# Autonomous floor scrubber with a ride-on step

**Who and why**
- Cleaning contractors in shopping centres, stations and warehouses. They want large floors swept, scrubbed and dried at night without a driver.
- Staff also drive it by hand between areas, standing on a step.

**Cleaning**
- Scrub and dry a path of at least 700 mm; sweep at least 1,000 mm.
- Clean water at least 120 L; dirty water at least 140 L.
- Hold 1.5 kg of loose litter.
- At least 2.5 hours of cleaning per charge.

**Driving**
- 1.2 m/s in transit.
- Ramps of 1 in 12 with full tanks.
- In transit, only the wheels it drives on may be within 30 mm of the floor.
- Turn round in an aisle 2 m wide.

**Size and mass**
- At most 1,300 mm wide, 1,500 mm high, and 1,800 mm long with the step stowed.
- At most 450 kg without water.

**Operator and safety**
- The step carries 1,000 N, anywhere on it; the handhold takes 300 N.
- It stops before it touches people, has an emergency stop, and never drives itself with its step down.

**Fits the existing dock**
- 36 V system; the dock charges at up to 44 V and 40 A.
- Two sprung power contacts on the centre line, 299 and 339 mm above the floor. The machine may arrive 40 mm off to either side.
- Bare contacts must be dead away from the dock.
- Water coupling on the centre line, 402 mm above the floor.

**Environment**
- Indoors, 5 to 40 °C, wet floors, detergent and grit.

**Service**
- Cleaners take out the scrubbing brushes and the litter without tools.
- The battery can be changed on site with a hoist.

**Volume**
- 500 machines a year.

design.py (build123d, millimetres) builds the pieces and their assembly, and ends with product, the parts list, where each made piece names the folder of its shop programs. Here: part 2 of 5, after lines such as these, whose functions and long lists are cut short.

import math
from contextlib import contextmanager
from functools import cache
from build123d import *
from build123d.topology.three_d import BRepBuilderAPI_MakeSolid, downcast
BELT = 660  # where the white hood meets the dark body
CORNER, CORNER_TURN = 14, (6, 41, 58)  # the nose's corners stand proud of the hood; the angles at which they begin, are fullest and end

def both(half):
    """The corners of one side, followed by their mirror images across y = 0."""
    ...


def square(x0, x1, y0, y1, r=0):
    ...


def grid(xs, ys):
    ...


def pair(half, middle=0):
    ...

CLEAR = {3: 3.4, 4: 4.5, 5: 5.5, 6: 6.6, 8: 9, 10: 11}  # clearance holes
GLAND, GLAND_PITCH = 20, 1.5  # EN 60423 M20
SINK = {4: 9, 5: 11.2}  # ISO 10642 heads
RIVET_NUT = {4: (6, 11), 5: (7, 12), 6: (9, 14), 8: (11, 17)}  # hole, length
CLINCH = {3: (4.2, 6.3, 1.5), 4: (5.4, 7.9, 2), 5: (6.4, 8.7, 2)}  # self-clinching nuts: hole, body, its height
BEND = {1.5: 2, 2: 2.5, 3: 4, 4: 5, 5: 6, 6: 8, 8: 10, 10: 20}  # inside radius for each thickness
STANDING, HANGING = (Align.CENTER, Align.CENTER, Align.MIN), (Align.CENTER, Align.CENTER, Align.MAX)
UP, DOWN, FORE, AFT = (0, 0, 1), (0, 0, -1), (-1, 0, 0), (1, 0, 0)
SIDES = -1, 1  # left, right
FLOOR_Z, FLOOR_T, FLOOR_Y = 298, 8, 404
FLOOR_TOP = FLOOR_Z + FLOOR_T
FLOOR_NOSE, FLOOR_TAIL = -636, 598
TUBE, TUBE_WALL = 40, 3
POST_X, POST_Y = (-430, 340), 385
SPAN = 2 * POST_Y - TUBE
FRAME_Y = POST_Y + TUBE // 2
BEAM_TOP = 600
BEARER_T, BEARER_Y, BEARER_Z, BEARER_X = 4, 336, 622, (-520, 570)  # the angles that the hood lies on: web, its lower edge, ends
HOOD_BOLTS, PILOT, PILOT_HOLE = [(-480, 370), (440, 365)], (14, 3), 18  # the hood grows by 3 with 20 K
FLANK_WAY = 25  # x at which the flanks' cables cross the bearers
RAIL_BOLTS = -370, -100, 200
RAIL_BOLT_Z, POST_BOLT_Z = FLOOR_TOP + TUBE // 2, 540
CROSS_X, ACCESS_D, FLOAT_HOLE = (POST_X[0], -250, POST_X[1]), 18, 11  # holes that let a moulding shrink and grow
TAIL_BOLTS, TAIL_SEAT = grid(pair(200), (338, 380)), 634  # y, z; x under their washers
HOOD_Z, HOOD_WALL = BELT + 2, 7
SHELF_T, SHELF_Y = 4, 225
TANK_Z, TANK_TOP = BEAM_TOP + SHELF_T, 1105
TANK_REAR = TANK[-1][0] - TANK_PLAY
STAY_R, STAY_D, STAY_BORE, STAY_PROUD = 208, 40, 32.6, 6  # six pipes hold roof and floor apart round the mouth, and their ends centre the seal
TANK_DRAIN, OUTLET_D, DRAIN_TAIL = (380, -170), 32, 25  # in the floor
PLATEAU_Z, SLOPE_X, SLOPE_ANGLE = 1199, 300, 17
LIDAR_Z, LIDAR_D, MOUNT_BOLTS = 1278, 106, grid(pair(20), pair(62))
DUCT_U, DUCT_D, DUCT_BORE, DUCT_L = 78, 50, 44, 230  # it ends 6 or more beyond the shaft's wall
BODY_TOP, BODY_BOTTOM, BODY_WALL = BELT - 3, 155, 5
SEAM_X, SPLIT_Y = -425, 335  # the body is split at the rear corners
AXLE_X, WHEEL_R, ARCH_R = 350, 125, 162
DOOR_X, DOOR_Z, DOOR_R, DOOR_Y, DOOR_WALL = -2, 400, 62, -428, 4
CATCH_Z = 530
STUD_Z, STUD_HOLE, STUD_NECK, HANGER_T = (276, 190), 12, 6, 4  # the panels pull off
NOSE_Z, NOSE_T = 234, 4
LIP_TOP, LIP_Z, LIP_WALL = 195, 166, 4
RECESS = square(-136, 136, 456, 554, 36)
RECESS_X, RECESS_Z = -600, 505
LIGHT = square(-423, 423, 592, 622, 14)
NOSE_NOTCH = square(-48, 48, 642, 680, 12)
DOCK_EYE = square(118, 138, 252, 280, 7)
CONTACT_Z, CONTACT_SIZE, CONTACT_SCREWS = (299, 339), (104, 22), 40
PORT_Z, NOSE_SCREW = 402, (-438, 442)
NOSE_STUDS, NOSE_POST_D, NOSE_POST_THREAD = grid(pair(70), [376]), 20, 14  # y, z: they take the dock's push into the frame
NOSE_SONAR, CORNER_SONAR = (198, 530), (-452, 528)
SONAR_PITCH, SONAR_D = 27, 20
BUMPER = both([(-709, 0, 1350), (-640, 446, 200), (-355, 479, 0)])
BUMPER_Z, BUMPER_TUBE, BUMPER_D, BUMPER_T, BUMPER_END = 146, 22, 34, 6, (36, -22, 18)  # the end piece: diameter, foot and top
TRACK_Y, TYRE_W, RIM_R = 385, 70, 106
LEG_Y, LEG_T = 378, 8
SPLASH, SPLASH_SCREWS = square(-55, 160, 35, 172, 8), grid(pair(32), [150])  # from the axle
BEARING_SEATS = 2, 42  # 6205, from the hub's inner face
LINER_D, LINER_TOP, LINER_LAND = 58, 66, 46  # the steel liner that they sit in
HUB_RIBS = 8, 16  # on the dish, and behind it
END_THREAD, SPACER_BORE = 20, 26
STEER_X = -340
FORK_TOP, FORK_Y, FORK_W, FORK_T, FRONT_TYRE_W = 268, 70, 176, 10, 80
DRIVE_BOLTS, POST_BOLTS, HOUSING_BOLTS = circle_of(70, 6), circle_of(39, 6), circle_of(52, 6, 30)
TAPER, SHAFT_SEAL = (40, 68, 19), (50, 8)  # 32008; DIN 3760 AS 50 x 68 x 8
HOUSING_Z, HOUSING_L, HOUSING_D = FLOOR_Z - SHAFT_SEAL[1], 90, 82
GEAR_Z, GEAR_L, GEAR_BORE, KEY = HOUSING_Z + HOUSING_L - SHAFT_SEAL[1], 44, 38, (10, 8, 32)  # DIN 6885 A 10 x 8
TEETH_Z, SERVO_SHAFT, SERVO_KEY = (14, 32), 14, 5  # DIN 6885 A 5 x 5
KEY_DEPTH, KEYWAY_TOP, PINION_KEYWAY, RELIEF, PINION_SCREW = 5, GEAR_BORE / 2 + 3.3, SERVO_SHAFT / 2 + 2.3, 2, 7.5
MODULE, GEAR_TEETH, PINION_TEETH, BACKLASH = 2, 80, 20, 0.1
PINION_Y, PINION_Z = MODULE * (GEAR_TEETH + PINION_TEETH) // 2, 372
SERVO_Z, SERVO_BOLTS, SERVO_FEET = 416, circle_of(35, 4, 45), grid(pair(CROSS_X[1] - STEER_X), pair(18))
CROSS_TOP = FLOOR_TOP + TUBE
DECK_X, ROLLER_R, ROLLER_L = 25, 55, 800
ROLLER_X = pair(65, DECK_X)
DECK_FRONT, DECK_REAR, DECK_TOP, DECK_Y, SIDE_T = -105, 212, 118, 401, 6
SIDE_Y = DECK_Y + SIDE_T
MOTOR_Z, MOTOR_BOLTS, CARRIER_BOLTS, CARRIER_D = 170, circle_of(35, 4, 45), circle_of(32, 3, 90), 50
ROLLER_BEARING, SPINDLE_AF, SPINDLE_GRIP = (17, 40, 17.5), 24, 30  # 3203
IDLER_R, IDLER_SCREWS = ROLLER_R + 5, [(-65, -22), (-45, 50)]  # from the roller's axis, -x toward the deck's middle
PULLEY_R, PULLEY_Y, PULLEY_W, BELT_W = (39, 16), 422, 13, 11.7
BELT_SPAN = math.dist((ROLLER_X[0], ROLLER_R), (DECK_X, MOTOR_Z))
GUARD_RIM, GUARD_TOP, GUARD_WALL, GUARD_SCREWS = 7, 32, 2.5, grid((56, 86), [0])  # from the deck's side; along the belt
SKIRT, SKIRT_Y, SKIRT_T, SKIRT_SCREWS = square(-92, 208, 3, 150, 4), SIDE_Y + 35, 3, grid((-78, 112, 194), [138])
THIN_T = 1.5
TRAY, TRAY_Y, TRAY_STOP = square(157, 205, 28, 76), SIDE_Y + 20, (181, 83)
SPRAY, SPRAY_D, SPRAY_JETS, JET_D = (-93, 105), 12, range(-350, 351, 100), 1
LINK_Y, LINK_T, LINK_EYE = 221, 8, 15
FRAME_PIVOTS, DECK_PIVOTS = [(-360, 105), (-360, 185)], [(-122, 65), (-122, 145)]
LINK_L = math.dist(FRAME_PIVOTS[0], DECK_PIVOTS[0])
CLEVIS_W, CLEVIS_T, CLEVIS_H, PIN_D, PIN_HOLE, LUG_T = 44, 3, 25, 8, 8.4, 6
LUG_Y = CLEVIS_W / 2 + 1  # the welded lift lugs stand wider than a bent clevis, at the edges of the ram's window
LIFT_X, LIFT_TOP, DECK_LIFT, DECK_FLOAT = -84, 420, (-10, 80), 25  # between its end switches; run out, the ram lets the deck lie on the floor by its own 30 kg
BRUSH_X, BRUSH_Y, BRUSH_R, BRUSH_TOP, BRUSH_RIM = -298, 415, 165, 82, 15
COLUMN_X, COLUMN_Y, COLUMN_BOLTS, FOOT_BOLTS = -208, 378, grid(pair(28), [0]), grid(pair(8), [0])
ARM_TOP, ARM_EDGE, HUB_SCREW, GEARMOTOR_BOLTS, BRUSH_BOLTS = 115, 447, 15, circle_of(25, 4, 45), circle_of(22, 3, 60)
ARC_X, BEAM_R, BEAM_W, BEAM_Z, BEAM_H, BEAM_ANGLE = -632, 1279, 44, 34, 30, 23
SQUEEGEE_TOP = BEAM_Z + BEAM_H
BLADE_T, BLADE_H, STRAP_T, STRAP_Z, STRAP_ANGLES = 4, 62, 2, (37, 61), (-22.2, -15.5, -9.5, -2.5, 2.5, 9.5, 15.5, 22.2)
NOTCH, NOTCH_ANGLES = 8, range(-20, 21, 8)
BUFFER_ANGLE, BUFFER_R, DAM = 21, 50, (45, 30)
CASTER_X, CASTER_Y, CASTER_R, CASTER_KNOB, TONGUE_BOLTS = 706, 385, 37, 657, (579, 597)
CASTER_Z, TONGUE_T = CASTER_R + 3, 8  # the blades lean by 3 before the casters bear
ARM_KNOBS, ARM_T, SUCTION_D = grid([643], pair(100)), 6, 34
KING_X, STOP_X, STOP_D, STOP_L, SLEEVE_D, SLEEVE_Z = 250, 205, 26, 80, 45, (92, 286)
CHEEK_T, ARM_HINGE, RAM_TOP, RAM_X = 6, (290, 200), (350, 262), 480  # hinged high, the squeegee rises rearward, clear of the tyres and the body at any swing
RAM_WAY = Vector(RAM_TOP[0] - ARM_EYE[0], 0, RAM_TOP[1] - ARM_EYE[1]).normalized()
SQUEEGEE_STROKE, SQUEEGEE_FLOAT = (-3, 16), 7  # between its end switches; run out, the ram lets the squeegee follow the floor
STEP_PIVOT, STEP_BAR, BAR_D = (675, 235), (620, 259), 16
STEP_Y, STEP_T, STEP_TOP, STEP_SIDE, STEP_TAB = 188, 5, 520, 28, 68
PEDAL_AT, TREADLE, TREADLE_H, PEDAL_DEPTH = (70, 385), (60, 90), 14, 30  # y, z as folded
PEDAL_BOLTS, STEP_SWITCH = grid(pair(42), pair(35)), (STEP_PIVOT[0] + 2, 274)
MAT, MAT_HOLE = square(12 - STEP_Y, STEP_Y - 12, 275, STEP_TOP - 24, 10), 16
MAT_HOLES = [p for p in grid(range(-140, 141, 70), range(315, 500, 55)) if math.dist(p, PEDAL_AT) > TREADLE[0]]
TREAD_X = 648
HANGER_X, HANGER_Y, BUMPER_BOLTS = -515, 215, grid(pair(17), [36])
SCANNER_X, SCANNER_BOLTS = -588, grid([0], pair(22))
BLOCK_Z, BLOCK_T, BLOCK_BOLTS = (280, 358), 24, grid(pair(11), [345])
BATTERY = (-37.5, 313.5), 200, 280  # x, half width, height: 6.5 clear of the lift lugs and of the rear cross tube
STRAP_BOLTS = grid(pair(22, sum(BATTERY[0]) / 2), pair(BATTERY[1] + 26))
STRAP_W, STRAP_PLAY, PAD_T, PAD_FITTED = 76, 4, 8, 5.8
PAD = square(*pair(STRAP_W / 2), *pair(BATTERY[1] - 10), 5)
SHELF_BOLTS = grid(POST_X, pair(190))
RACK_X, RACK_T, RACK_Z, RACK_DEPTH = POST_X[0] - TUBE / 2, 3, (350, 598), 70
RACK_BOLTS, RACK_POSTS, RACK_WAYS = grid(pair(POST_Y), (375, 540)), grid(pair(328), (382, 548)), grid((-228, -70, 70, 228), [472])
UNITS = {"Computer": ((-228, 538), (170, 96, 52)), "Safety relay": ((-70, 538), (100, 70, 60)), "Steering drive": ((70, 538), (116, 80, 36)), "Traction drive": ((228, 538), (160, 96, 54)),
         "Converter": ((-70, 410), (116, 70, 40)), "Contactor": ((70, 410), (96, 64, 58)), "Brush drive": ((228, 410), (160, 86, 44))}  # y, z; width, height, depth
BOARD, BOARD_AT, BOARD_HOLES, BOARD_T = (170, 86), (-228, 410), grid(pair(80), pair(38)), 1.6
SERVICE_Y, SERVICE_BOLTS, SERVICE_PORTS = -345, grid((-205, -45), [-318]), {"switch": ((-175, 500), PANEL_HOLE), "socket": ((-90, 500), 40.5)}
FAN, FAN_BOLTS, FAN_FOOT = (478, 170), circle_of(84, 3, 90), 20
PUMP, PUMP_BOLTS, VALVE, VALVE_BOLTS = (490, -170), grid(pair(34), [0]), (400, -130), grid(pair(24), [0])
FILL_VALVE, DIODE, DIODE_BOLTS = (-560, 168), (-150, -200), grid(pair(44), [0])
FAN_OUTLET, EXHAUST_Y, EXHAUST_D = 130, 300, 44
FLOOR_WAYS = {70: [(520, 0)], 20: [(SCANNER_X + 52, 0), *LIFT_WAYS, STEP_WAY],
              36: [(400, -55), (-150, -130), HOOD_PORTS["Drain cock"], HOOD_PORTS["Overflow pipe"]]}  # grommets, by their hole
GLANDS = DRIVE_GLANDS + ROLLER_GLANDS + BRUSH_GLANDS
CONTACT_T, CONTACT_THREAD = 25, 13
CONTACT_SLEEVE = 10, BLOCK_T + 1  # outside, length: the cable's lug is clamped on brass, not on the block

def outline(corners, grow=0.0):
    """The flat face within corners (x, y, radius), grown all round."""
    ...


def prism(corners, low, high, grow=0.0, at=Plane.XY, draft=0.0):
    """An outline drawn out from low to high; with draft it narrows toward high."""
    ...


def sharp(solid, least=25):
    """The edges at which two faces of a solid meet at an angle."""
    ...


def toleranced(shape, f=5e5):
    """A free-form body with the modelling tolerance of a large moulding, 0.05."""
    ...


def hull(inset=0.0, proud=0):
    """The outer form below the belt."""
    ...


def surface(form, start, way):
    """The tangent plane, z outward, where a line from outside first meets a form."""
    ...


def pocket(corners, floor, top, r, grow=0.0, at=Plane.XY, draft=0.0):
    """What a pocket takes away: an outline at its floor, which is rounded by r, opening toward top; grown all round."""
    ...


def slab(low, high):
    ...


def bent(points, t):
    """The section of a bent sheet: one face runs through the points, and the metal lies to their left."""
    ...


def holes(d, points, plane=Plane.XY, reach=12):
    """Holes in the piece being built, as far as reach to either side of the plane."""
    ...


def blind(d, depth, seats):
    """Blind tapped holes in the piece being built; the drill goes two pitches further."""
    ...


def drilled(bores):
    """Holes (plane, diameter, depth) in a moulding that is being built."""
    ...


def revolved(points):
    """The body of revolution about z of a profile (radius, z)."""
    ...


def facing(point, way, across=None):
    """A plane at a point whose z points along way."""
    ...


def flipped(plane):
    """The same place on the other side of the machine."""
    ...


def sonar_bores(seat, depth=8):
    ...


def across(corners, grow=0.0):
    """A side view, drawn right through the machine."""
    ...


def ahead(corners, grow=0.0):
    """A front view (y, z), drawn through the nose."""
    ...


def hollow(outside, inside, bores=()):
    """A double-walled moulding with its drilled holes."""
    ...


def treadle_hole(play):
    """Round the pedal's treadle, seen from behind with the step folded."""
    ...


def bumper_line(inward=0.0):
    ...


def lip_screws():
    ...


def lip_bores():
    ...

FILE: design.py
@cache
def lip_form(inset=0):
    foot = BUMPER_Z + BUMPER_T / 2
    form = (hull(inset, CORNER) & prism(square(-800, SEAM_X - 3, -600, 600), foot + inset, LIP_TOP - inset, -inset)) - prism(BUMPER, 90, 300, inset - 62)
    rebate = (slab(90, LIP_Z + inset) - prism(BUMPER, 80, 300, -20 - inset)).solid()
    edge = [e for e in rebate.edges().group_by(Axis.Z)[-1] if -750 < (e @ 0.5).X < -400 and abs((e @ 0.5).Y) < 550]
    return (form - rebate.fillet(1 + inset, edge)).solid()


@cache
def make_lip():
    return hollow(lip_form(), lip_form(LIP_WALL), lip_bores())


@cache
def nose_form(inset=0):
    """The nose with its recess; moved in by the wall, it is the forming tool."""
    front = Plane((0, 0, 0), (0, -1, 0), FORE)
    form = (hull(inset, CORNER) & prism(square(-800, SEAM_X + 20, -600, 600), NOSE_Z - 20, BELT + 20)) - pocket(RECESS, -RECESS_X, 700, 10, inset, front, 5)
    rim = [e for e in sharp(form.solid()) if abs((e @ 0.5).Y) < 200 and 430 < (e @ 0.5).Z < 580]
    return form.solid().fillet(9 - inset, rim).solid()


@cache
def nose_fittings():
    form = hull(0, CORNER)
    front, corner = surface(form, (-800, -NOSE_SONAR[0], NOSE_SONAR[1]), AFT), surface(form, (CORNER_SONAR[0], -600, CORNER_SONAR[1]), (0, 1, 0))
    corner, screw = Plane(corner * Rot(0, 0, 90)), surface(form, (NOSE_SCREW[0], -600, NOSE_SCREW[1]), (0, 1, 0))
    screw = facing(screw.origin, (screw.z_dir.X, screw.z_dir.Y, 0))
    return {"sonars": [front, flipped(front), corner, flipped(corner)], "screws": [screw, flipped(screw)], "port": surface(form, (-800, 0, PORT_Z), AFT)}


def nose_bores():
    at = nose_fittings()
    return [b for seat in at["sonars"] for b in sonar_bores(seat)] + [(at["port"], 30.5, 8), (facing((RECESS_X, 0, RECESS_Z), FORE), SONAR_D, 8)] + [(p, CLEAR[5], 8) for p in at["screws"]]


def nose_windows():
    w, h = (v / 2 + 0.5 for v in CONTACT_SIZE)
    return [LIGHT, NOSE_NOTCH, DOCK_EYE] + [square(-w, w, z - h, z + h, 3.5) for z in CONTACT_Z]


@cache
def make_nose():
    outside, inside, bores = nose_form(), nose_form(NOSE_T), nose_bores()
    with BuildPart() as nose:
        add(outside & prism(square(-800, SEAM_X - 3, -600, 600), NOSE_Z, BODY_TOP))
        add(inside, mode=Mode.SUBTRACT)
        add([ahead(w) for w in nose_windows()], mode=Mode.SUBTRACT)
        drilled(bores)
    return toleranced(nose.part)


def nose_post_seats():
    """At each post's free end, z aft; x is the way in which the nose's inside falls back. And that face, seen from the post."""
    wall, found = surface(hull(NOSE_T, CORNER), (-800, *NOSE_STUDS[1]), AFT).offset(-0.1), []
    for face in (flipped(wall), wall):
        found.append(facing((FLOOR_NOSE + FLOOR_T - 2, face.origin.Y, face.origin.Z), AFT, (0, face.z_dir.Y, face.z_dir.Z)))
    return found, Plane(found[1].location.inverse() * wall.location)


@cache
def make_nose_post():
    wall = nose_post_seats()[1]
    with BuildPart() as post:
        Cylinder(NOSE_POST_D / 2, 60, align=HANGING)
        split(bisect_by=wall, keep=Keep.BOTTOM)
        blind(5, NOSE_POST_THREAD, [Plane.XY])
    return post.part


# ================================================================ frame
def flat(corners, t, bores=()):
    """A plate in the piece being built: an outline, its thickness and its holes (diameter, points)."""
    add(prism(corners, 0, t))
    for d, points in bores:
        holes(d, points, reach=t + 1)


def shifted(points, about):
    return [(about[0] + x, about[1] + y) for x, y in points]


@cache
def make_floor():
    plan = both([(-645, 25, 0), (-608, 25, 3), (-608, 150, 60), (-575, 300, 120), (-465, FLOOR_Y, 30), (380, FLOOR_Y, 200), (566, 370, 50), (566, 250, 3), (605, 250, 0)])
    with BuildPart() as floor:
        with BuildSketch(Plane.XZ):
            add(bent([(FLOOR_NOSE, 360), (FLOOR_NOSE, FLOOR_Z), (FLOOR_TAIL, FLOOR_Z), (FLOOR_TAIL, 392)], FLOOR_T))
        extrude(amount=FLOOR_Y + 1, both=True)
        add(prism(plan, FLOOR_Z - 1, 400), mode=Mode.INTERSECT)
        add(prism(square(LIFT_X - 30, LIFT_X + 30, -LUG_Y, LUG_Y, 4), FLOOR_Z - 1, FLOOR_TOP + 1), mode=Mode.SUBTRACT)
        top = Plane.XY.offset(FLOOR_TOP)
        holes(HOUSING_D + 0.4, [(STEER_X, 0)], top)
        holes(CLEAR[8], shifted(HOUSING_BOLTS, (STEER_X, 0)), top)
        holes(CLEAR[5], shifted(SCANNER_BOLTS, (SCANNER_X, 0)), top)
        holes(CLEAR[6], shifted(FAN_BOLTS, FAN), top)
        holes(24.3, [(KING_X, 0)], top)
        holes(STOP_D + 0.3, [(STOP_X, 0)], top)
        holes(8, STRAP_BOLTS, top)
        holes(GLAND, GLANDS, top)
        holes(6, SERVICE_BOLTS + [p for side in SIDES for p in shifted(COLUMN_BOLTS, (COLUMN_X, side * COLUMN_Y))], top)
        holes(5, shifted(PUMP_BOLTS, PUMP) + shifted(VALVE_BOLTS, VALVE) + shifted(VALVE_BOLTS, FILL_VALVE) + shifted(DIODE_BOLTS, DIODE), top)
        holes(EXHAUST_D + 6, [(FAN[0], EXHAUST_Y)], top)
        for d, points in FLOOR_WAYS.items():
            holes(d, points, top)
        holes(6, TAIL_BOLTS, Plane.YZ.offset(FLOOR_TAIL))
        holes(CLEAR[6], BLOCK_BOLTS, Plane.YZ.offset(FLOOR_NOSE))
    return floor.part


def wall_holes(d, heights, plane, side=1):
    """Holes in one wall of the square tube being built."""
    holes(d, [(0, z) for z in heights], plane.offset(side * TUBE / 2), TUBE_WALL + 1)


def box_tube(length):
    """Square tube along z, with its vent."""
    with BuildSketch() as section:
        RectangleRounded(TUBE, TUBE, TUBE_WALL + 1)
        RectangleRounded(TUBE - 2 * TUBE_WALL, TUBE - 2 * TUBE_WALL, 1, mode=Mode.SUBTRACT)
    extrude(section.sketch, length)
    wall_holes(3.5, [60], Plane.XZ)


@cache
def make_cross_tube():
    with BuildPart() as tube:
        box_tube(SPAN)
        wall_holes(RIVET_NUT[8][0], [SPAN / 2 + PINION_Y + y for _, y in SERVO_FEET[:2]], Plane.XZ, -1)
    return tube.part


def body_bolts(heights, plane):
    """The screw clamps the outer wall alone; its head and washer go in through the inner one."""
    wall_holes(FLOAT_HOLE, heights, plane)
    wall_holes(ACCESS_D, heights, plane, -1)


@cache
def make_side_rail():
    with BuildPart() as tube:
        box_tube(SPAN)
        body_bolts([x - POST_X[0] - TUBE / 2 for x in RAIL_BOLTS], Plane.YZ)
    return tube.part


@cache
def make_top_beam():
    with BuildPart() as tube:
        box_tube(SPAN)
        wall_holes(RIVET_NUT[5][0], [SPAN / 2 + y for _, y in SHELF_BOLTS[:2]], Plane.YZ)
    return tube.part


@cache
def make_front_post():
    with BuildPart() as tube:
        box_tube(HOOD_Z - BEARER_T - FLOOR_TOP)
        wall_holes(RIVET_NUT[6][0], [z - FLOOR_TOP for _, z in RACK_BOLTS[:2]], Plane.YZ, -1)
        wall_holes(RIVET_NUT[4][0], pair(16, CATCH_Z - FLOOR_TOP), Plane.YZ)
    return tube.part


@cache
def make_rear_post():
    with BuildPart() as tube:
        box_tube(HOOD_Z - BEARER_T - FLOOR_TOP)
        body_bolts([POST_BOLT_Z - FLOOR_TOP], Plane.XZ)
    return tube.part


@cache
def make_right_bearer():
    """An angle across two posts' tops; the hood lies on it from end to end."""
    (front, rear), (near, far) = BEARER_X, pair(15, FLANK_WAY)
    plan = [(front, 0, 0), (rear, 0, 0), (rear, 370, 10), (380, FLOOR_Y, 200), (far, FLOOR_Y, 3), (far, 380, 6), (near, 380, 6), (near, FLOOR_Y, 3), (front + 20, FLOOR_Y, 10), (front, FLOOR_Y - 20, 10)]
    with BuildPart() as bearer:
        with BuildSketch(Plane.YZ.offset(front)):
            add(bent([(FRAME_Y, HOOD_Z), (BEARER_Y, HOOD_Z), (BEARER_Y, BEARER_Z)], BEARER_T))
        extrude(amount=rear - front)
        add(prism(plan, BEAM_TOP, HOOD_Z + 1), mode=Mode.INTERSECT)
        holes(PILOT_HOLE, HOOD_BOLTS, Plane.XY.offset(HOOD_Z))
    return bearer.part


@cache
def make_left_bearer():
    right = make_right_bearer()
    with BuildPart() as bearer:
        add(right)
        mirror(about=Plane.XZ, mode=Mode.REPLACE)
    return bearer.part


@cache
def make_axle_leg():
    """A channel that stands on the axle's centre; its web faces +y."""
    with BuildPart() as leg:
        with BuildSketch(Plane.XY.offset(-40)):
            add(bent([(55, -55), (55, 0), (-55, 0), (-55, -55)], LEG_T))
        extrude(amount=FLOOR_Z - WHEEL_R + 40)
        holes(20.3, [(0, 0)], Plane.XZ)
        holes(6, SPLASH_SCREWS, Plane.XZ)
    return leg.part


@cache
def make_splash_guard():
    with BuildPart() as guard:
        flat(SPLASH, SKIRT_T, [(CLEAR[6], SPLASH_SCREWS)])
    return guard.part


@cache
def make_link_hanger():
    x, low = FRAME_PIVOTS[0]
    with BuildPart() as hanger:
        flat([(x - 20, low - 20, 18), (x + 20, low - 20, 18), (x + 50, FLOOR_Z, 0), (x - 50, FLOOR_Z, 0)], LINK_T, [(10, FRAME_PIVOTS)])
    return hanger.part


@cache
def make_bumper_hanger():
    with BuildPart() as hanger:
        with BuildSketch(Plane.YZ):
            add(bent([(0, FLOOR_Z - BUMPER_Z - BUMPER_T / 2), (0, 0), (52, 0)], 6))
        extrude(amount=30, both=True)
        holes(CLEAR[8], BUMPER_BOLTS)
    return hanger.part


def panel_hanger(count):
    with BuildPart() as hanger:
        with BuildSketch(Plane.YZ):
            add(bent([(0, STUD_Z[count - 1] - 13 - FLOOR_Z), (0, 0), (-85, 0)], HANGER_T))
        extrude(amount=11 * count + 1, both=True)
        holes(STUD_HOLE, [(0, z - FLOOR_Z) for z in STUD_Z[:count]], Plane.XZ)
    return hanger.part


@cache
def make_panel_hanger():
    return panel_hanger(1)


@cache
def make_long_panel_hanger():
    return panel_hanger(2)


def pin_slot(start, way, travel, t):
    """In the plate being built: the slot that a ram's pin rides in while the tool floats."""
    with BuildSketch() as slot:
        with Locations(Vector(start) + Vector(way).normalized() * (travel / 2)):
            SlotOverall(travel + PIN_D, PIN_HOLE, rotation=math.degrees(math.atan2(way[1], way[0])))
    extrude(slot.sketch, t, dir=UP, mode=Mode.SUBTRACT)


@cache
def make_lift_lug():
    low = LIFT_TOP - FLOOR_TOP
    top = low + DECK_FLOAT + 14
    with BuildPart() as lug:
        flat([(-40, 0, 0), (40, 0, 0), (16, top, 14), (-16, top, 14)], LUG_T)
        pin_slot((0, low), (0, 1), DECK_FLOAT, LUG_T)
    return lug.part


def king_profile():
    low = SLEEVE_Z[0] - 2.2 - FLOOR_Z
    return [(0, low), (11.47, low), (12.47, low + 1), (12.47, -10), (20, -10), (20, 0), (12, 0), (12, 4), (11, 5), (0, 5)]


@cache
def make_king_pin():
    with BuildPart() as pin:
        add(revolved(king_profile()))
        blind(10, END_THREAD, [facing((0, 0, king_profile()[0][1]), DOWN)])
    return pin.part


@cache
def make_stop_pin():
    with BuildPart() as pin:
        Cylinder(STOP_D / 2, STOP_L, align=HANGING)
    return pin.part


@cache
def make_step_hanger():
    """Left and right are alike; the left one's tapped hole takes the switch."""
    x, z = STEP_PIVOT
    with BuildPart() as hanger:
        flat([(505, FLOOR_Z, 0), (590, z - 19, 30), (x + 19, z - 19, 17), (x + 19, FLOOR_Z - 8, 14), (592, FLOOR_Z - 8, 6), (582, FLOOR_Z, 0)], LINK_T,
             [(14, [STEP_PIVOT]), (BAR_D + 0.3, [STEP_BAR]), (12, [STEP_SWITCH])])
    return hanger.part


@cache
def make_step_bar():
    with BuildPart() as bar:
        Cylinder(BAR_D / 2, 2 * (STEP_Y + LINK_T))
    return bar.part


@cache
def make_step():
    """Let down, the tabs of its sides bear under the step bar."""
    (x, z), inner = STEP_PIVOT, TREAD_X + STEP_T + BEND[STEP_T]
    with BuildPart() as step:
        with BuildSketch(Plane.XY.offset(z - STEP_TAB)):
            add(bent([(x + STEP_SIDE, STEP_Y), (TREAD_X, STEP_Y), (TREAD_X, -STEP_Y), (x + STEP_SIDE, -STEP_Y)], STEP_T))
        extrude(amount=STEP_TOP - z + STEP_TAB)
        add(across(square(TREAD_X - 1, inner, z - STEP_TAB - 1, z + 10)), mode=Mode.SUBTRACT)
        add(across([(x - 4, z - STEP_TAB - 1, 0), (x + STEP_SIDE + 1, z - STEP_TAB - 1, 0), (x + STEP_SIDE + 1, z - 14, 0)]), mode=Mode.SUBTRACT)
        add(prism(treadle_hole(1), TREAD_X - 1, inner, at=Plane.YZ), mode=Mode.SUBTRACT)
        holes(5, shifted(PEDAL_BOLTS, PEDAL_AT), Plane.YZ.offset(TREAD_X))
        holes(10.2, [STEP_PIVOT], Plane.XZ, STEP_Y + 1)
    return step.part


@cache
def make_step_mat():
    with BuildPart() as mat:
        flat(MAT, SKIRT_T, [(MAT_HOLE, MAT_HOLES)])
        add(prism(treadle_hole(1), 0, SKIRT_T), mode=Mode.SUBTRACT)
    return mat.part


@cache
def make_shelf():
    """Narrow enough to come out through the hood, for the battery's sake; its flanges hang between the top beams."""
    top, fold = BEAM_TOP + SHELF_T, SHELF_Y - SHELF_T - BEND[SHELF_T]
    with BuildPart() as shelf:
        with BuildSketch(Plane.YZ.offset(POST_X[0] + TUBE / 2 + 2)):
            add(bent([(SHELF_Y, BEAM_TOP - 35), (SHELF_Y, top), (-SHELF_Y, top), (-SHELF_Y, BEAM_TOP - 35)], SHELF_T))
        extrude(amount=SPAN - 4)
        add(prism(square(RACK_X + 2, TANK_REAR - 10, *pair(fold - 5)), BEAM_TOP, top))
        add(prism(square(RACK_X - 20, -378, -13, 13, 12), BEAM_TOP, top), mode=Mode.SUBTRACT)
        add(prism(square(TANK_DRAIN[0] - 25, TANK_REAR + 20, -SHELF_Y - 20, TANK_DRAIN[1] + 25, 12), BEAM_TOP, top), mode=Mode.SUBTRACT)
        with Locations(*[(*point, top) for point in SHELF_BOLTS]):
            CounterSinkHole(CLEAR[5] / 2, SINK[5] / 2, SHELF_T, 90)
    return shelf.part


@cache
def make_battery_strap():
    half, high = BATTERY[1] + STRAP_PLAY, BATTERY[2] + PAD_FITTED
    with BuildPart() as strap:
        with BuildSketch(Plane.YZ):
            add(bent([(-half - 40, 0), (-half, 0), (-half, high), (half, high), (half, 0), (half + 40, 0)], 3))
        extrude(amount=STRAP_W / 2, both=True)
        holes(CLEAR[8], [(x - sum(BATTERY[0]) / 2, y) for x, y in STRAP_BOLTS])
    return strap.part


@cache
def make_battery_pad():
    with BuildPart() as pad:
        flat(PAD, PAD_T)
    return pad.part


@cache
def make_bumper_tube():
    line = bumper_line()
    with BuildPart() as tube:
        with BuildSketch(Plane(line @ 0, z_dir=line % 0)):
            Circle(BUMPER_TUBE / 2)
            Circle(BUMPER_TUBE / 2 - 2, mode=Mode.SUBTRACT)
        sweep(path=line)
    return tube.part


def bumper_bolts():
    return [(HANGER_X + x, side * (HANGER_Y + y)) for side in SIDES for x, y in BUMPER_BOLTS]


@cache
def make_bumper_plate():
    ear_y = HANGER_Y + BUMPER_BOLTS[0][1]
    inside = outline(BUMPER, -70) - [outline(square(-700, HANGER_X + 32, *pair(24, side * ear_y), 8)) for side in SIDES]
    with BuildPart() as plate:
        with BuildSketch():
            add(outline(BUMPER, -BUMPER_TUBE / 2))
            add([inside, outline(square(SEAM_X - 8, 0, -600, 600))], mode=Mode.SUBTRACT)
        extrude(amount=BUMPER_T)
        holes(CLEAR[8], bumper_bolts())
        holes(CLEAR[5], lip_screws())
    return plate.part


@cache
def make_nose_stay():
    """Behind the floor's front edge, on the contact block's screws."""
    (y, z), low = NOSE_STUDS[1], BLOCK_BOLTS[0][1] - 11
    half = [(22, low, 4), (22, z - 22, 6), (y + 14, z - 13, 8), (y + 14, z + 13, 8)]
    with BuildPart() as stay:
        flat(half + [(-u, v, r) for u, v, r in half[::-1]], HANGER_T, [(CLEAR[6], BLOCK_BOLTS), (STUD_HOLE, NOSE_STUDS)])
    return stay.part


# ================================================================ wheels and steering
def axle_profile():
    seat, end = TRACK_Y + BEARING_SEATS[0] - LEG_Y, TRACK_Y + BEARING_SEATS[1] + 14.7 - LEG_Y
    return [(0, -35), (8.4, -35), (10, -33.4), (10, 0), (16.5, 0), (16.5, seat), (12.49, seat), (12.49, end - 1), (11.49, end), (0, end)]


@cache
def make_stub_axle():
    with BuildPart() as axle:
        add(revolved(axle_profile()))
        blind(10, END_THREAD, [Plane.XY.offset(axle_profile()[-1][1])])
    return axle.part


@cache
def make_wheel_spacer():
    with BuildPart() as spacer:
        with BuildSketch():
            Circle(16)
            Circle(SPACER_BORE / 2, mode=Mode.SUBTRACT)
        extrude(amount=BEARING_SEATS[1] - BEARING_SEATS[0] - 15)
    return spacer.part


def liner_profile():
    (low, high), seat, land, r = BEARING_SEATS, 26 - 0.012, LINER_LAND / 2, LINER_D / 2  # N7
    return [(seat + 0.5, low), (r, low), (r, LINER_TOP), (seat + 0.5, LINER_TOP), (seat, LINER_TOP - 0.5), (seat, high), (land, high), (land, low + 15), (seat, low + 15), (seat, low + 0.5)]


@cache
def make_hub_liner():
    with BuildPart() as liner:  # knurled outside
        add(revolved(liner_profile()))
    return liner.part


def hub_faces():
    """The hub's section: the side that looks in, and the side that looks out."""
    r = LINER_D / 2
    inner = [(r, 2), (r + 2.8, 2), (r + 3.35, 62), (39.7, 62), (40, 36), (45, 36), (92.7, 53), (93, 64), (100.5, 64), (101.5, 2), (RIM_R + 0.4, 2)]
    return inner, [(RIM_R - 0.4, 68), (89, 68), (88.8, 55.8), (44, 39.9), (43.6, LINER_TOP), (r, LINER_TOP)]


def hub_core():
    inner, middle = hub_faces()[0], BEARING_SEATS[0] + 15
    return revolved([(0, -1), (0, middle), (inner[0][0], middle), *inner, (inner[-1][0], -1)])


def hub_ribs():
    """Eight ribs on the dish, and sixteen behind it that carry the rim over its whole width."""
    blades = [Solid.extrude(Face(Wire.make_polygon([(30, -a, z0), (30, a, z0), (30, b, z1), (30, -b, z1)])), (75, 0, 0)) for z0, a, z1, b in ((36, 1.5, 68, 1.15), (2, 1, 66, 1.6))]
    rooms = revolved([(42, 38), (44, 38), (91, 54.5), (91, 65), (42, 49)]), revolved([(31, 4), (104, 4), (104, 66), (91, 66), (91, 54.5), (44, 38), (42, 38), (42, 64), (31, 64)])
    return [[(blade & room).moved(Rot(0, 0, 360 * i / count + 22.5)) for i in range(count)] for blade, room, count in zip(blades, rooms, HUB_RIBS)]

@cache
def make_wheel_hub():
    inner, outer = hub_faces()
    with BuildPart() as hub:
        add(revolved(inner + outer))
        for ribs in hub_ribs():
            add(ribs)
    return hub.part


def tyre_section():
    return [(RIM_R + 0.4, 2, 0), (WHEEL_R, 2, 9), (WHEEL_R, TYRE_W - 2, 9), (RIM_R - 0.4, TYRE_W - 2, 0)]


@cache
def make_tyre():
    with BuildPart() as tyre:
        with BuildSketch(Plane.XZ):
            add(outline(tyre_section()))
        revolve(axis=Axis.Z)
    return toleranced(tyre.part)


@cache
def make_fork():
    half, low = FORK_W / 2, WHEEL_R - FORK_W / 2
    with BuildPart() as fork:
        with BuildSketch(Plane.YZ):
            add(bent([(FORK_Y, low - 1), (FORK_Y, FORK_TOP), (-54, FORK_TOP)], FORK_T))
        extrude(amount=half, both=True)
        add(across([(-half, FORK_TOP + 1, 0), (-half, low, 70), (half, low, 70), (half, FORK_TOP + 1, 0)]), mode=Mode.INTERSECT)
        leg = Plane.XZ.offset(-FORK_Y)
        holes(110, [(0, WHEEL_R)], leg)
        holes(CLEAR[8], shifted(DRIVE_BOLTS, (0, WHEEL_R)), leg)
        holes(30.5, [(0, 0, FORK_TOP)])
        holes(8, POST_BOLTS, Plane.XY.offset(FORK_TOP))
    return fork.part


def post_profile():
    """The cones slide on the journal, so that the nut sets their preload and the fork drops out by hand."""
    seat, gear, r, journal, lip = FLOOR_Z - FORK_TOP, GEAR_Z - FORK_TOP, GEAR_BORE / 2 - 0.02, TAPER[0] / 2 - 0.008, SHAFT_SEAL[0] / 2  # g6
    top = gear + GEAR_L
    return [(0, -4), (14.5, -4), (15, -3.5), (15, 0), (50, 0), (50, 12), (lip, 12), (lip, seat - 1.5), (lip - 1, seat), (journal, seat), (journal, gear - 2), (r, gear - 1),
            (r, top - 1), (16.4, top - 1), (16.4, top + 1), (17.5, top + 1), (17.5, top + 11), (16.3, top + 12.2), (0, top + 12.2)]


def key_seat():
    """The keyway's middle on the post's surface, z outward, x along the post."""
    return Plane((GEAR_BORE / 2, 0, GEAR_Z - FORK_TOP + GEAR_L - KEY[2] / 2 - 3), UP, AFT)


@cache
def make_steering_post():
    with BuildPart() as post:
        add(revolved(post_profile()))
        holes(CLEAR[8], POST_BOLTS, reach=13)
        with BuildSketch(key_seat()):
            SlotOverall(KEY[2], KEY[0])
        extrude(amount=-KEY_DEPTH, mode=Mode.SUBTRACT)
    return post.part


def housing_profile():
    """Each end's bore takes a cup, and a seal outside it."""
    r, seat, flange, deep = HOUSING_D / 2, TAPER[1] / 2 - 0.015, FLOOR_TOP - HOUSING_Z, TAPER[2] + SHAFT_SEAL[1]  # N7
    return [(seat + 0.5, 0), (r - 0.5, 0), (r, 0.5), (r, flange), (61, flange), (61, flange + 12), (r, flange + 12), (r, HOUSING_L - 0.5), (r - 0.5, HOUSING_L), (seat + 0.5, HOUSING_L),
            (seat, HOUSING_L - 0.5), (seat, HOUSING_L - deep), (30, HOUSING_L - deep), (30, deep), (seat, deep), (seat, 0.5)]


def nipple_seat():
    return facing((0, -HOUSING_D / 2, HOUSING_L / 2 + 5), (0, -1, 0))


@cache
def make_steering_housing():
    with BuildPart() as housing:
        add(revolved(housing_profile()))
        holes(8, HOUSING_BOLTS, Plane.XY.offset(FLOOR_TOP - HOUSING_Z), 13)
        holes(6, [(0, 0)], nipple_seat(), 13)
    return housing.part


def toothed(teeth):
    """The outline of a 20 degree involute spur gear; a tooth lies on +x."""
    pitch, alpha = MODULE * teeth / 2, math.radians(20)
    base, root, tip = pitch * math.cos(alpha), pitch - 1.25 * MODULE, pitch + MODULE

    def half(r):
        a = math.acos(min(base / r, 1))
        return (math.pi * MODULE / 2 - BACKLASH) / 2 / pitch + math.tan(alpha) - alpha - math.tan(a) + a

    foot = max(base, root + 0.35 * MODULE)
    side = [(root, half(foot) + 0.25 * MODULE / root), (foot, half(foot)), ((foot + tip) / 2, half((foot + tip) / 2)), (tip, half(tip))]
    edges = []
    for i in range(teeth):
        a, b, after = ([Vector(r * math.cos(t := math.tau * k / teeth + way * h), r * math.sin(t)) for r, h in side] for k, way in ((i, -1), (i, 1), (i + 1, -1)))
        edges += [Edge.make_line(*a[:2]), Edge.make_three_point_arc(*a[1:]), Edge.make_line(a[3], b[3]), Edge.make_three_point_arc(*b[:0:-1]), Edge.make_line(b[1], b[0]), Edge.make_line(b[0], after[0])]
    return Face(Wire(edges))


def gear_profile():
    """The upper seal runs on its hub."""
    r, tip, (low, high), lip = GEAR_BORE / 2, MODULE * (GEAR_TEETH + 2) / 2, TEETH_Z, SHAFT_SEAL[0] / 2
    return [(r + 0.5, 0), (lip - 1, 0), (lip, 1.5), (lip, low), (tip, low), (tip, high), (28, high), (28, GEAR_L), (r + 0.5, GEAR_L), (r, GEAR_L - 0.5), (r, 0.5)]


@cache
def make_steering_gear():
    with BuildPart() as gear:
        add(revolved(gear_profile()))
        add(Solid.extrude(toothed(GEAR_TEETH), (0, 0, GEAR_L)), mode=Mode.INTERSECT)
        add(prism(square(0, KEYWAY_TOP, *pair(KEY[0] / 2)), 0, GEAR_L), mode=Mode.SUBTRACT)
    return gear.part


def pinion_profile():
    tip, top = MODULE * (PINION_TEETH + 2) / 2, GEAR_Z + TEETH_Z[1] + 1 - PINION_Z
    return [(SERVO_SHAFT / 2, 0), (16, 0), (16, 13), (tip, 13), (tip, top), (SERVO_SHAFT / 2, top)]


@cache
def make_pinion():
    with BuildPart() as pinion:
        add(revolved(pinion_profile()))
        add(Solid.extrude(toothed(PINION_TEETH), (0, 0, 40)), mode=Mode.INTERSECT)
        add(prism(square(0, PINION_KEYWAY, *pair(SERVO_KEY / 2)), 0, 40), mode=Mode.SUBTRACT)
        holes(4, [(0, PINION_SCREW)], Plane.YZ.offset(13), 4)
    return pinion.part


@cache
def make_servo_bracket():
    """A bridge between two cross tubes; the play in its feet's holes sets the backlash."""
    top, foot = SERVO_Z - CROSS_TOP - 6, SERVO_FEET[-1][0] + 18
    with BuildPart() as bracket:
        with BuildSketch(Plane.XZ):
            add(bent([(-foot, 0), (-56, 0), (-56, top), (56, top), (56, 0), (foot, 0)], 6))
        extrude(amount=34, both=True)
        holes(50.3, [(0, 0, top)])
        holes(CLEAR[5], SERVO_BOLTS, Plane.XY.offset(top))
        holes(10, SERVO_FEET)
    return bracket.part


# ================================================================ scrub deck
@cache
def make_deck_hood():
    with BuildPart() as hood:
        with BuildSketch(Plane.XZ):
            add(bent([(DECK_REAR, 60), (DECK_REAR, DECK_TOP), (DECK_FRONT, DECK_TOP), (DECK_FRONT, 32)], 2))
        extrude(amount=DECK_Y, both=True)
    return hood.part


def belt_line(side):
    """In side view: from the roller that is driven on this side, along x to its motor."""
    x = ROLLER_X[side > 0]
    return Pos(x, ROLLER_R) * Rot(0, 0, math.degrees(math.atan2(MOTOR_Z - ROLLER_R, DECK_X - x)))


def idler_screws(side):
    return [(ROLLER_X[side < 0] - side * u, ROLLER_R + z) for u, z in IDLER_SCREWS]


def deck_side(side):
    """One roller is driven here; the other slides out through the arch."""
    top, driven, idle = SKIRT_SCREWS[0][1] + 14, (ROLLER_X[side > 0], ROLLER_R), ROLLER_X[side < 0]
    arch = ROLLER_R + 2
    with BuildPart() as plate:
        flat([(DECK_FRONT - 5, 17, 6), (DECK_REAR + 4, 17, 6), (DECK_REAR + 4, top, 6), (DECK_X + 52, top, 8), (DECK_X + 42, MOTOR_Z + 44, 26), (DECK_X - 42, MOTOR_Z + 44, 26),
              (DECK_X - 52, top, 8), (DECK_FRONT - 5, top, 6)], SIDE_T,
             [(CARRIER_D + 0.3, [driven]), (5, shifted(CARRIER_BOLTS, driven)), (40.3, [(DECK_X, MOTOR_Z)]), (CLEAR[6], shifted(MOTOR_BOLTS, (DECK_X, MOTOR_Z))),
              (6, SKIRT_SCREWS + idler_screws(side) + [TRAY_STOP]), (4, [tuple((belt_line(side) * Pos(*p)).position)[:2] for p in GUARD_SCREWS]), (SPRAY_D + 0.3, [SPRAY])])
        add(prism(TRAY, 0, SIDE_T), mode=Mode.SUBTRACT)
        add(prism(square(*pair(arch, idle), -arch, ROLLER_R + arch, arch), 0, SIDE_T), mode=Mode.SUBTRACT)
    return plate.part


@cache
def make_left_deck_side():
    return deck_side(-1)


@cache
def make_right_deck_side():
    return deck_side(1)


@cache
def make_idler_plate():
    (front, low), (rear, high) = IDLER_SCREWS
    with BuildPart() as plate:
        flat([(front - 10, low - 16, 8), (IDLER_R, low - 16, 6), (IDLER_R, IDLER_R, IDLER_R), (rear - 7, high + 10, 9), (front - 10, low + 7, 8)], SIDE_T,
             [(CARRIER_D + 0.3, [(0, 0)]), (5, CARRIER_BOLTS), (CLEAR[6], IDLER_SCREWS)])
    return plate.part


@cache
def make_deck_lug():
    (x, low), (_, high) = DECK_PIVOTS
    with BuildPart() as lug:
        flat([(x - 16, low - 16, 12), (DECK_FRONT, low - 16, 0), (DECK_FRONT, DECK_TOP, 0), (-50, DECK_TOP, 0), (-50, DECK_TOP + 10, 3), (x + 14, high + 16, 12), (x - 16, high + 16, 12)],
             LINK_T, [(10, DECK_PIVOTS)])
    return lug.part


@cache
def make_deck_link():
    with BuildPart() as link:
        with BuildSketch():
            with Locations((LINK_L / 2, 0)):
                SlotCenterToCenter(LINK_L, 2 * LINK_EYE)
        extrude(amount=LINK_T)
        holes(14, [(0, 0), (LINK_L, 0)])
    return link.part


def clevis():
    half = CLEVIS_W / 2 + CLEVIS_T
    with BuildPart() as fork:
        with BuildSketch(Plane.YZ):
            add(bent([(-half, CLEVIS_H + 12), (-half, 0), (half, 0), (half, CLEVIS_H + 12)], CLEVIS_T))
        extrude(amount=14, both=True)
        holes(PIN_HOLE, [(0, CLEVIS_H)], Plane.XZ, half + 1)
    return fork.part


@cache
def make_deck_clevis():
    return clevis()


@cache
def make_arm_clevis():
    return clevis()


@cache
def make_spray_bar():
    with BuildPart() as bar:
        Cylinder(SPRAY_D / 2, 2 * (SIDE_Y + 12))
        Cylinder(SPRAY_D / 2 - 1.5, 2 * (SIDE_Y + 12), mode=Mode.SUBTRACT)
        holes(JET_D, [(0, z) for z in SPRAY_JETS], Plane.YZ.offset(SPRAY_D / 2), 3)
    return bar.part


def carrier_profile():
    r, seat, wide = CARRIER_D / 2, ROLLER_BEARING[1] / 2 - 0.006, ROLLER_BEARING[2]  # N7
    return [(seat + 0.5, 0), (r - 0.5, 0), (r, 0.5), (r, SIDE_T), (38, SIDE_T), (38, SIDE_T + 5), (r, SIDE_T + 5), (r, wide + 2), (r - 0.5, wide + 2.5), (17, wide + 2.5), (17, wide),
            (seat, wide), (seat, 0.5)]


@cache
def make_bearing_carrier():
    with BuildPart() as carrier:
        add(revolved(carrier_profile()))
        holes(CLEAR[5], CARRIER_BOLTS)
    return carrier.part


def spindle_profile(driven):
    """From the bearing's inner face. The driven spindle runs on into its pulley."""
    r, wide, collar = ROLLER_BEARING[0] / 2, ROLLER_BEARING[2], -2 - SIDE_T * (not driven)
    journal = [(0, collar), (11, collar), (11, 0), (r + 0.006, 0), (r + 0.006, wide)]  # m5
    end = PULLEY_Y + PULLEY_W - DECK_Y if driven else wide + 2
    return journal + [(r - 0.01, wide + 1), (r - 0.01, end - 0.5), (r - 0.5, end), (0, end)]


def spindle(driven):
    profile = spindle_profile(driven)
    with BuildPart() as piece:
        with BuildSketch(Plane.XY.offset(profile[0][1])):
            RegularPolygon(SPINDLE_AF / 2, 6, major_radius=False)
        extrude(amount=1 - SPINDLE_GRIP)
        add(revolved(profile))
    return piece.part


@cache
def make_drive_spindle():
    return spindle(True)


@cache
def make_idler_spindle():
    return spindle(False)


def round_pulleys(gap):
    """The outline that runs at a gap round the roller's pulley, at the origin, and the motor's, on +x."""
    big, small = (r + gap for r in PULLEY_R)
    c = (big - small) / BELT_SPAN
    s = math.sqrt(1 - c * c)
    a, b = [(big * c, k * big * s) for k in (1, -1)], [(BELT_SPAN + small * c, k * small * s) for k in (-1, 1)]
    return Wire([Edge.make_three_point_arc(a[0], (-big, 0), a[1]), Edge.make_line(a[1], b[0]), Edge.make_three_point_arc(b[0], (BELT_SPAN + small, 0), b[1]), Edge.make_line(b[1], a[0])])


def guard_bodies():
    """The outside of the belt guard, with two deep seats for its screws, and the mould's core; z = 0 is the deck's side."""
    def dish(inset, low):
        high = GUARD_TOP - inset
        form = Solid.make_loft([round_pulleys(6 + GUARD_WALL - inset + (GUARD_TOP - z) * 0.02).moved(Pos(0, 0, z)) for z in (low, high)], ruled=True)
        return form.fillet(4 - inset, form.edges().group_by(Axis.Z)[-1])

    def posts(r, low, high):
        return [Solid.make_cone(r + 0.02 * low, r + 0.02 * high, high - low, Plane((*p, low))) for p in GUARD_SCREWS]
    outer = dish(0, GUARD_RIM) + posts(4 + GUARD_WALL, 0, GUARD_RIM + 1) - posts(4, GUARD_WALL, GUARD_TOP + 1) - [Solid.make_cylinder(CLEAR[4] / 2, 9, Plane((*p, -1))) for p in GUARD_SCREWS]
    return outer, dish(GUARD_WALL, GUARD_RIM) - posts(4 + GUARD_WALL, 0, GUARD_TOP)


@cache
def make_belt_guard():
    outer, core = guard_bodies()
    with BuildPart() as guard:
        add(outer)
        add(core, mode=Mode.SUBTRACT)
    return guard.part


@cache
def make_skirt():
    with BuildPart() as skirt:
        flat(SKIRT, SKIRT_T, [(CLEAR[6], SKIRT_SCREWS)])
    return skirt.part


@cache
def make_skirt_strap():
    with BuildPart() as strap:
        flat(square(SKIRT[0][0], SKIRT[1][0], *pair(11, SKIRT_SCREWS[0][1]), 4), THIN_T, [(CLEAR[6], SKIRT_SCREWS)])
    return strap.part


def tray_bodies():
    (x0, low, _), _, (x1, high, _), _ = TRAY
    plan = square(x0 + 1.2, x1 - 1.2, 1.2 - TRAY_Y, TRAY_Y - 1.2, 6)
    return pocket(plan, low, high - 0.5, 3, draft=1), pocket(plan, low, high + 6, 3, -2.5, draft=1)


@cache
def make_litter_tray():
    outer, core = tray_bodies()
    with BuildPart() as tray:
        add(outer)
        add(core, mode=Mode.SUBTRACT)
    return tray.part


# ================================================================ side brushes
@cache
def make_left_brush_arm():
    """About the brush's axis, its top face at z = 0."""
    edge, foot = BRUSH_Y - ARM_EDGE, (COLUMN_X - BRUSH_X, BRUSH_Y - COLUMN_Y)
    with BuildPart() as arm:
        with BuildSketch(Plane.YZ.offset(-34)):
            add(bent([(foot[1] + 20, 0), (edge, 0), (edge, -50)], 3))
        extrude(amount=foot[0] + 54)
        add(across([(-35, -20, 0), (foot[0] + 21, -46, 0), (foot[0] + 21, -51, 0), (-35, -51, 0)]), mode=Mode.SUBTRACT)
        add(prism([(-35, 32, 0), (40, 32, 10), (foot[0] - 22, foot[1] + 21, 0), (-35, foot[1] + 21, 0)], -4, 1), mode=Mode.SUBTRACT)
        holes(28.3, [(0, 0)])
        holes(CLEAR[5], GEARMOTOR_BOLTS)
        holes(CLEAR[6], shifted(FOOT_BOLTS, foot))
    return arm.part


@cache
def make_right_brush_arm():
    left = make_left_brush_arm()
    with BuildPart() as arm:
        add(left)
        mirror(about=Plane.XZ, mode=Mode.REPLACE)
    return arm.part


def brush_hub_profile():
    return [(7.5, 0), (30, 0), (30, 4), (16, 4), (16, 23), (15, 24), (7.5, 24)]


@cache
def make_brush_hub():
    with BuildPart() as hub:
        add(revolved(brush_hub_profile()))
        holes(CLEAR[5], BRUSH_BOLTS)
        holes(6, [(0, HUB_SCREW)], Plane.YZ.offset(12), 6)
    return hub.part


# ================================================================ squeegee
def on_arc(r, angle, z=0):
    """A plane on the squeegee's arc, z pointing rearward along its radius."""
    return Plane(Pos(ARC_X, 0, z) * Rot(0, 0, angle) * Pos(r, 0) * Rot(0, 90, 0))


def arc_band(r, t, low, high, angle):
    section = Face(Wire.make_polygon([(r, 0, low), (r + t, 0, low), (r + t, 0, high), (r, 0, high)]))
    return Solid.revolve(section, 2 * angle, Axis.Z).moved(Pos(ARC_X, 0) * Rot(0, 0, -angle))


def strap_holes(d, r, reach):
    for angle in STRAP_ANGLES:
        holes(d, [(0, 0)], on_arc(r, angle, sum(STRAP_Z) / 2), reach)


def buffer_places():
    return [tuple(on_arc(BEAM_R, side * BUFFER_ANGLE).origin)[:2] for side in SIDES]


@cache
def make_squeegee_beam():
    top = Plane.XY.offset(SQUEEGEE_TOP)
    with BuildPart() as beam:
        add(arc_band(BEAM_R - BEAM_W / 2, BEAM_W, BEAM_Z, SQUEEGEE_TOP, BEAM_ANGLE))
        strap_holes(CLEAR[5], BEAM_R, BEAM_W)
        holes(SUCTION_D, [(ARC_X + BEAM_R, 0)], top, BEAM_H + 1)
        holes(10, buffer_places(), top, BEAM_H + 1)
        holes(8, ARM_KNOBS, top, BEAM_H + 1)
        holes(6, grid(TONGUE_BOLTS, pair(CASTER_Y)), top, BEAM_H + 1)
    return beam.part


def blade_radius(rear):
    return BEAM_R + BEAM_W / 2 if rear else BEAM_R - BEAM_W / 2 - BLADE_T


def strap_radius(rear):
    return blade_radius(rear) + (BLADE_T if rear else -STRAP_T)


def blade_angle(rear):
    return BEAM_ANGLE + (0.1 if rear else 1)


@cache
def make_front_blade():
    with BuildPart() as blade:
        add(arc_band(blade_radius(False), BLADE_T, 0, BLADE_H, blade_angle(False)))
        strap_holes(CLEAR[5], blade_radius(False), 6)
        with Locations(*[on_arc(blade_radius(False), angle) for angle in NOTCH_ANGLES]):
            Box(2 * NOTCH, NOTCH, 12, mode=Mode.SUBTRACT)
    return blade.part


@cache
def make_rear_blade():
    with BuildPart() as blade:
        add(arc_band(blade_radius(True), BLADE_T, 0, BLADE_H, blade_angle(True)))
        strap_holes(CLEAR[5], blade_radius(True), 6)
    return blade.part


def blade_strap(rear):
    with BuildPart() as strap:
        add(arc_band(strap_radius(rear), STRAP_T, *STRAP_Z, BEAM_ANGLE))
        strap_holes(CLEAR[5], strap_radius(rear), 6)
    return strap.part


@cache
def make_front_strap():
    return blade_strap(False)


@cache
def make_rear_strap():
    return blade_strap(True)


def buffer_profile():
    return [(6.1, 0), (BUFFER_R - 3, 0), (BUFFER_R, 3), (BUFFER_R, 21), (BUFFER_R - 3, 24), (6.1, 24)]


@cache
def make_buffer_roller():
    with BuildPart() as roller_:
        add(revolved(buffer_profile()))
    return roller_.part


@cache
def make_caster_tongue():
    with BuildPart() as tongue:
        flat(square(TONGUE_BOLTS[0] - 11, CASTER_KNOB + 14, -17, 17, 4), TONGUE_T, [(CLEAR[6], grid(TONGUE_BOLTS, [0])), (8, [(CASTER_KNOB, 0)])])
    return tongue.part


@cache
def make_caster_fork():
    top, half, front, rear = SQUEEGEE_TOP + TONGUE_T + CLEVIS_T, CLEVIS_W / 2 + CLEVIS_T, CASTER_KNOB - 18, CASTER_KNOB + 14
    with BuildPart() as fork:
        with BuildSketch(Plane.YZ.offset(front)):
            add(bent([(half, 20), (half, top), (-half, top), (-half, 20)], CLEVIS_T))
        extrude(amount=CASTER_X + 20 - front)
        add(across([(front, top + 1, 0), (front, 48, 6), (CASTER_X - 25, 27, 10), (CASTER_X + 14, 27, 12), (CASTER_X + 14, 56, 12), (rear, 64, 3), (rear, top + 1, 0)]), mode=Mode.INTERSECT)
        holes(CLEAR[8], [(CASTER_KNOB, 0, top)])
        holes(PIN_HOLE, [(CASTER_X, CASTER_Z)], Plane.XZ, half + 1)
    return fork.part


@cache
def make_squeegee_arm():
    """The knobs clamp in slots that are open to the rear: a squeegee that snags pulls out."""
    x, y = ARM_KNOBS[1]
    with BuildPart() as arm:
        flat(both([(325, 46, 5), (540, 46, 60), (x - 25, y + 22, 20), (x + 14, y + 22, 8), (x + 14, 32, 5), (x - 26, 32, 20)]), ARM_T)
        with BuildSketch():
            with Locations(*shifted(ARM_KNOBS, (15, 0))):
                SlotCenterToCenter(30, CLEAR[8])
        extrude(amount=ARM_T, mode=Mode.SUBTRACT)
    return arm.part


@cache
def make_arm_rib():
    (x, z), foot = ARM_HINGE, SQUEEGEE_TOP + ARM_T
    with BuildPart() as rib:
        flat([(x - 16, z - 16, 14), (330, foot, 0), (590, foot, 0), (590, foot + 9, 3), (420, foot + 12, 60), (x + 12, z + 16, 14), (x - 16, z + 16, 14)], LINK_T, [(14, [ARM_HINGE])])
    return rib.part


def sleeve_profile():
    length, r = SLEEVE_Z[1] - SLEEVE_Z[0], SLEEVE_D / 2
    return [(15.5, 0), (r, 0), (r, length), (15.5, length), (15, length - 0.5), (15, length - 21), (13.5, length - 21), (13.5, 21), (15, 21), (15, 0.5)]


@cache
def make_swivel_sleeve():
    with BuildPart() as sleeve:
        add(revolved(sleeve_profile()))
    return sleeve.part


@cache
def make_swivel_cheek():
    low, high = SLEEVE_Z[0] - 6, SLEEVE_Z[1] - 3
    with BuildPart() as cheek:
        flat([(STOP_X - 14, high, 4), (STOP_X - 14, high - 55, 4), (KING_X - 12, high - 85, 20), (KING_X - 12, low, 6), (KING_X + 20, low, 6),
              (ARM_HINGE[0] + 18, ARM_HINGE[1] - 14, 14), (RAM_TOP[0] + 18, RAM_TOP[1] - 10, 14), (RAM_TOP[0] + 18, high, 14)],
             CHEEK_T, [(10, [ARM_HINGE])])
        pin_slot(RAM_TOP, (RAM_WAY.X, RAM_WAY.Z), SQUEEGEE_FLOAT, CHEEK_T)
    return cheek.part


# ================================================================ electrics
def unit_bolts(name):
    (y, z), (wide, _, _) = UNITS[name]
    return grid(pair(wide / 2 - 6, y), [z])


def rack_nuts():
    return {3: shifted(BOARD_HOLES, BOARD_AT), 4: [p for name in UNITS for p in unit_bolts(name)], 5: RACK_POSTS}


def ear_seats():
    return [p.offset(-NOSE_T - 0.5) for p in nose_fittings()["screws"]]


@cache
def make_rack():
    """The electronics' mounting plate; its ears take the nose cover's screws."""
    seat = ear_seats()[1]
    along = Vector(seat.z_dir.Y, -seat.z_dir.X)
    corner, tip = seat.origin + along * ((RACK_X - RACK_T - seat.origin.X) / along.X), seat.origin + along * 10
    with BuildPart() as rack:
        with BuildSketch(Plane.XY.offset(RACK_Z[0])):
            add(bent([(tip.X, tip.Y), (corner.X, corner.Y), (corner.X, -corner.Y), (tip.X, -tip.Y)], RACK_T))
        extrude(amount=RACK_Z[1] - RACK_Z[0])
        low, high = pair(12, NOSE_SCREW[1])
        view = [(FRAME_Y - 3, RACK_Z[0], 5), (FRAME_Y - 3, low - 25, 4), (FRAME_Y + 20, low, 4), (480, low, 0), (480, high, 0), (FRAME_Y + 20, high, 4), (FRAME_Y - 3, high + 25, 4),
                (FRAME_Y - 3, RACK_Z[1], 5)]
        add(prism(view + [(-y, z, r) for y, z, r in view[::-1]], -500, -400, at=Plane.YZ), mode=Mode.INTERSECT)
        face = Plane.YZ.offset(RACK_X)
        holes(CLEAR[6], RACK_BOLTS, face)
        add([prism(square(*pair(55, y), *pair(16, z), 15), -4, 1, at=face) for y, z in RACK_WAYS], mode=Mode.SUBTRACT)
        for d, points in rack_nuts().items():
            holes(CLINCH[d][0], points, face)
        for ear in ear_seats():
            holes(CLINCH[5][0], [(0, 0)], ear, 5)
    return rack.part


@cache
def make_rack_cover():
    """A pan with open corners; its bottom lies on z = 0."""
    half_y, half_z, t = RACK_POSTS[-1][0] + 18, (RACK_Z[1] - RACK_Z[0]) / 2 - 3, THIN_T
    with BuildPart() as cover:
        for plane, half, other in ((Plane.XZ, half_y, half_z), (Plane.YZ, half_z, half_y)):
            with BuildSketch(plane):
                add(bent([(-half, RACK_DEPTH + 1), (-half, 0), (half, 0), (half, RACK_DEPTH + 1)], t))
            extrude(amount=other - 5, both=True)
        holes(CLEAR[5], [(y, z - sum(RACK_Z) / 2) for y, z in RACK_POSTS])
        holes(30, grid(pair(150), [0]))
        with BuildSketch():
            with GridLocations(22, 110, 25, 2):
                SlotOverall(60, 6, rotation=90)
        extrude(amount=t, mode=Mode.SUBTRACT)
    return cover.part


@cache
def make_control_board():
    with BuildPart() as board:
        flat(square(*pair(BOARD[0] / 2), *pair(BOARD[1] / 2)), BOARD_T, [(3.2, BOARD_HOLES)])
    return board.part


@cache
def make_service_panel():
    """It fills the doorway, so that no hand reaches the steering gear or the battery's terminals."""
    x0, y = SERVICE_BOLTS[0]
    front = POST_X[0] + TUBE / 2 + 4
    with BuildPart() as panel:
        with BuildSketch(Plane.YZ.offset(front)):
            add(bent([(SERVICE_Y, BEARER_Z - 2), (SERVICE_Y, FLOOR_TOP), (y + 16, FLOOR_TOP)], 3))
        extrude(amount=DOOR_X - front)
        add(across(square(front - 9, x0 - 15, FLOOR_Z - 9, CROSS_TOP + 4, 4)), mode=Mode.SUBTRACT)
        holes(CLEAR[6], SERVICE_BOLTS, Plane.XY.offset(FLOOR_TOP))
        for point, d in SERVICE_PORTS.values():
            holes(d, [point], Plane.XZ.offset(-SERVICE_Y))
    return panel.part


@cache
def make_contact_block():
    """In the nose's front view, its back on z = 0."""
    with BuildPart() as block:
        with BuildSketch():
            add(outline(square(*pair(CONTACT_SIZE[0] / 2 + 8), *BLOCK_Z)))
        extrude(amount=BLOCK_T)
        holes(CONTACT_SLEEVE[0], grid(pair(CONTACT_SCREWS), CONTACT_Z), reach=BLOCK_T + 1)
        holes(6, BLOCK_BOLTS, reach=BLOCK_T + 1)
    return block.part


@cache
def make_contact():
    with BuildPart() as contact:
        with BuildSketch():
            RectangleRounded(*CONTACT_SIZE, 3)
        extrude(amount=CONTACT_T)
        blind(6, CONTACT_THREAD, [facing((x, 0, 0), DOWN) for x in pair(CONTACT_SCREWS)])
    return contact.part


@cache
def make_lidar_mount():
    top, foot = LIDAR_Z - PLATEAU_Z - 3, MOUNT_BOLTS[1][1] + 10
    with BuildPart() as mount:
        with BuildSketch(Plane.YZ):
            add(bent([(-foot, 0), (-40, 0), (-40, top), (40, top), (40, 0), (foot, 0)], 3))
        extrude(amount=30, both=True)
        holes(CLEAR[5], MOUNT_BOLTS)
        holes(CLEAR[6], [(0, 0, top)])
        holes(12, [(0, 18, top)])
    return mount.part


def pipe(d, bore, length):
    with BuildPart() as piece:
        with BuildSketch():
            Circle(d / 2)
            Circle(bore / 2, mode=Mode.SUBTRACT)
        extrude(amount=length)
    return piece.part


@cache
def make_duct():
    return pipe(DUCT_D, DUCT_BORE, -DUCT_L)


@cache
def make_tank_stay():
    return pipe(STAY_D, STAY_BORE, TANK_TOP + STAY_PROUD - TANK_Z)
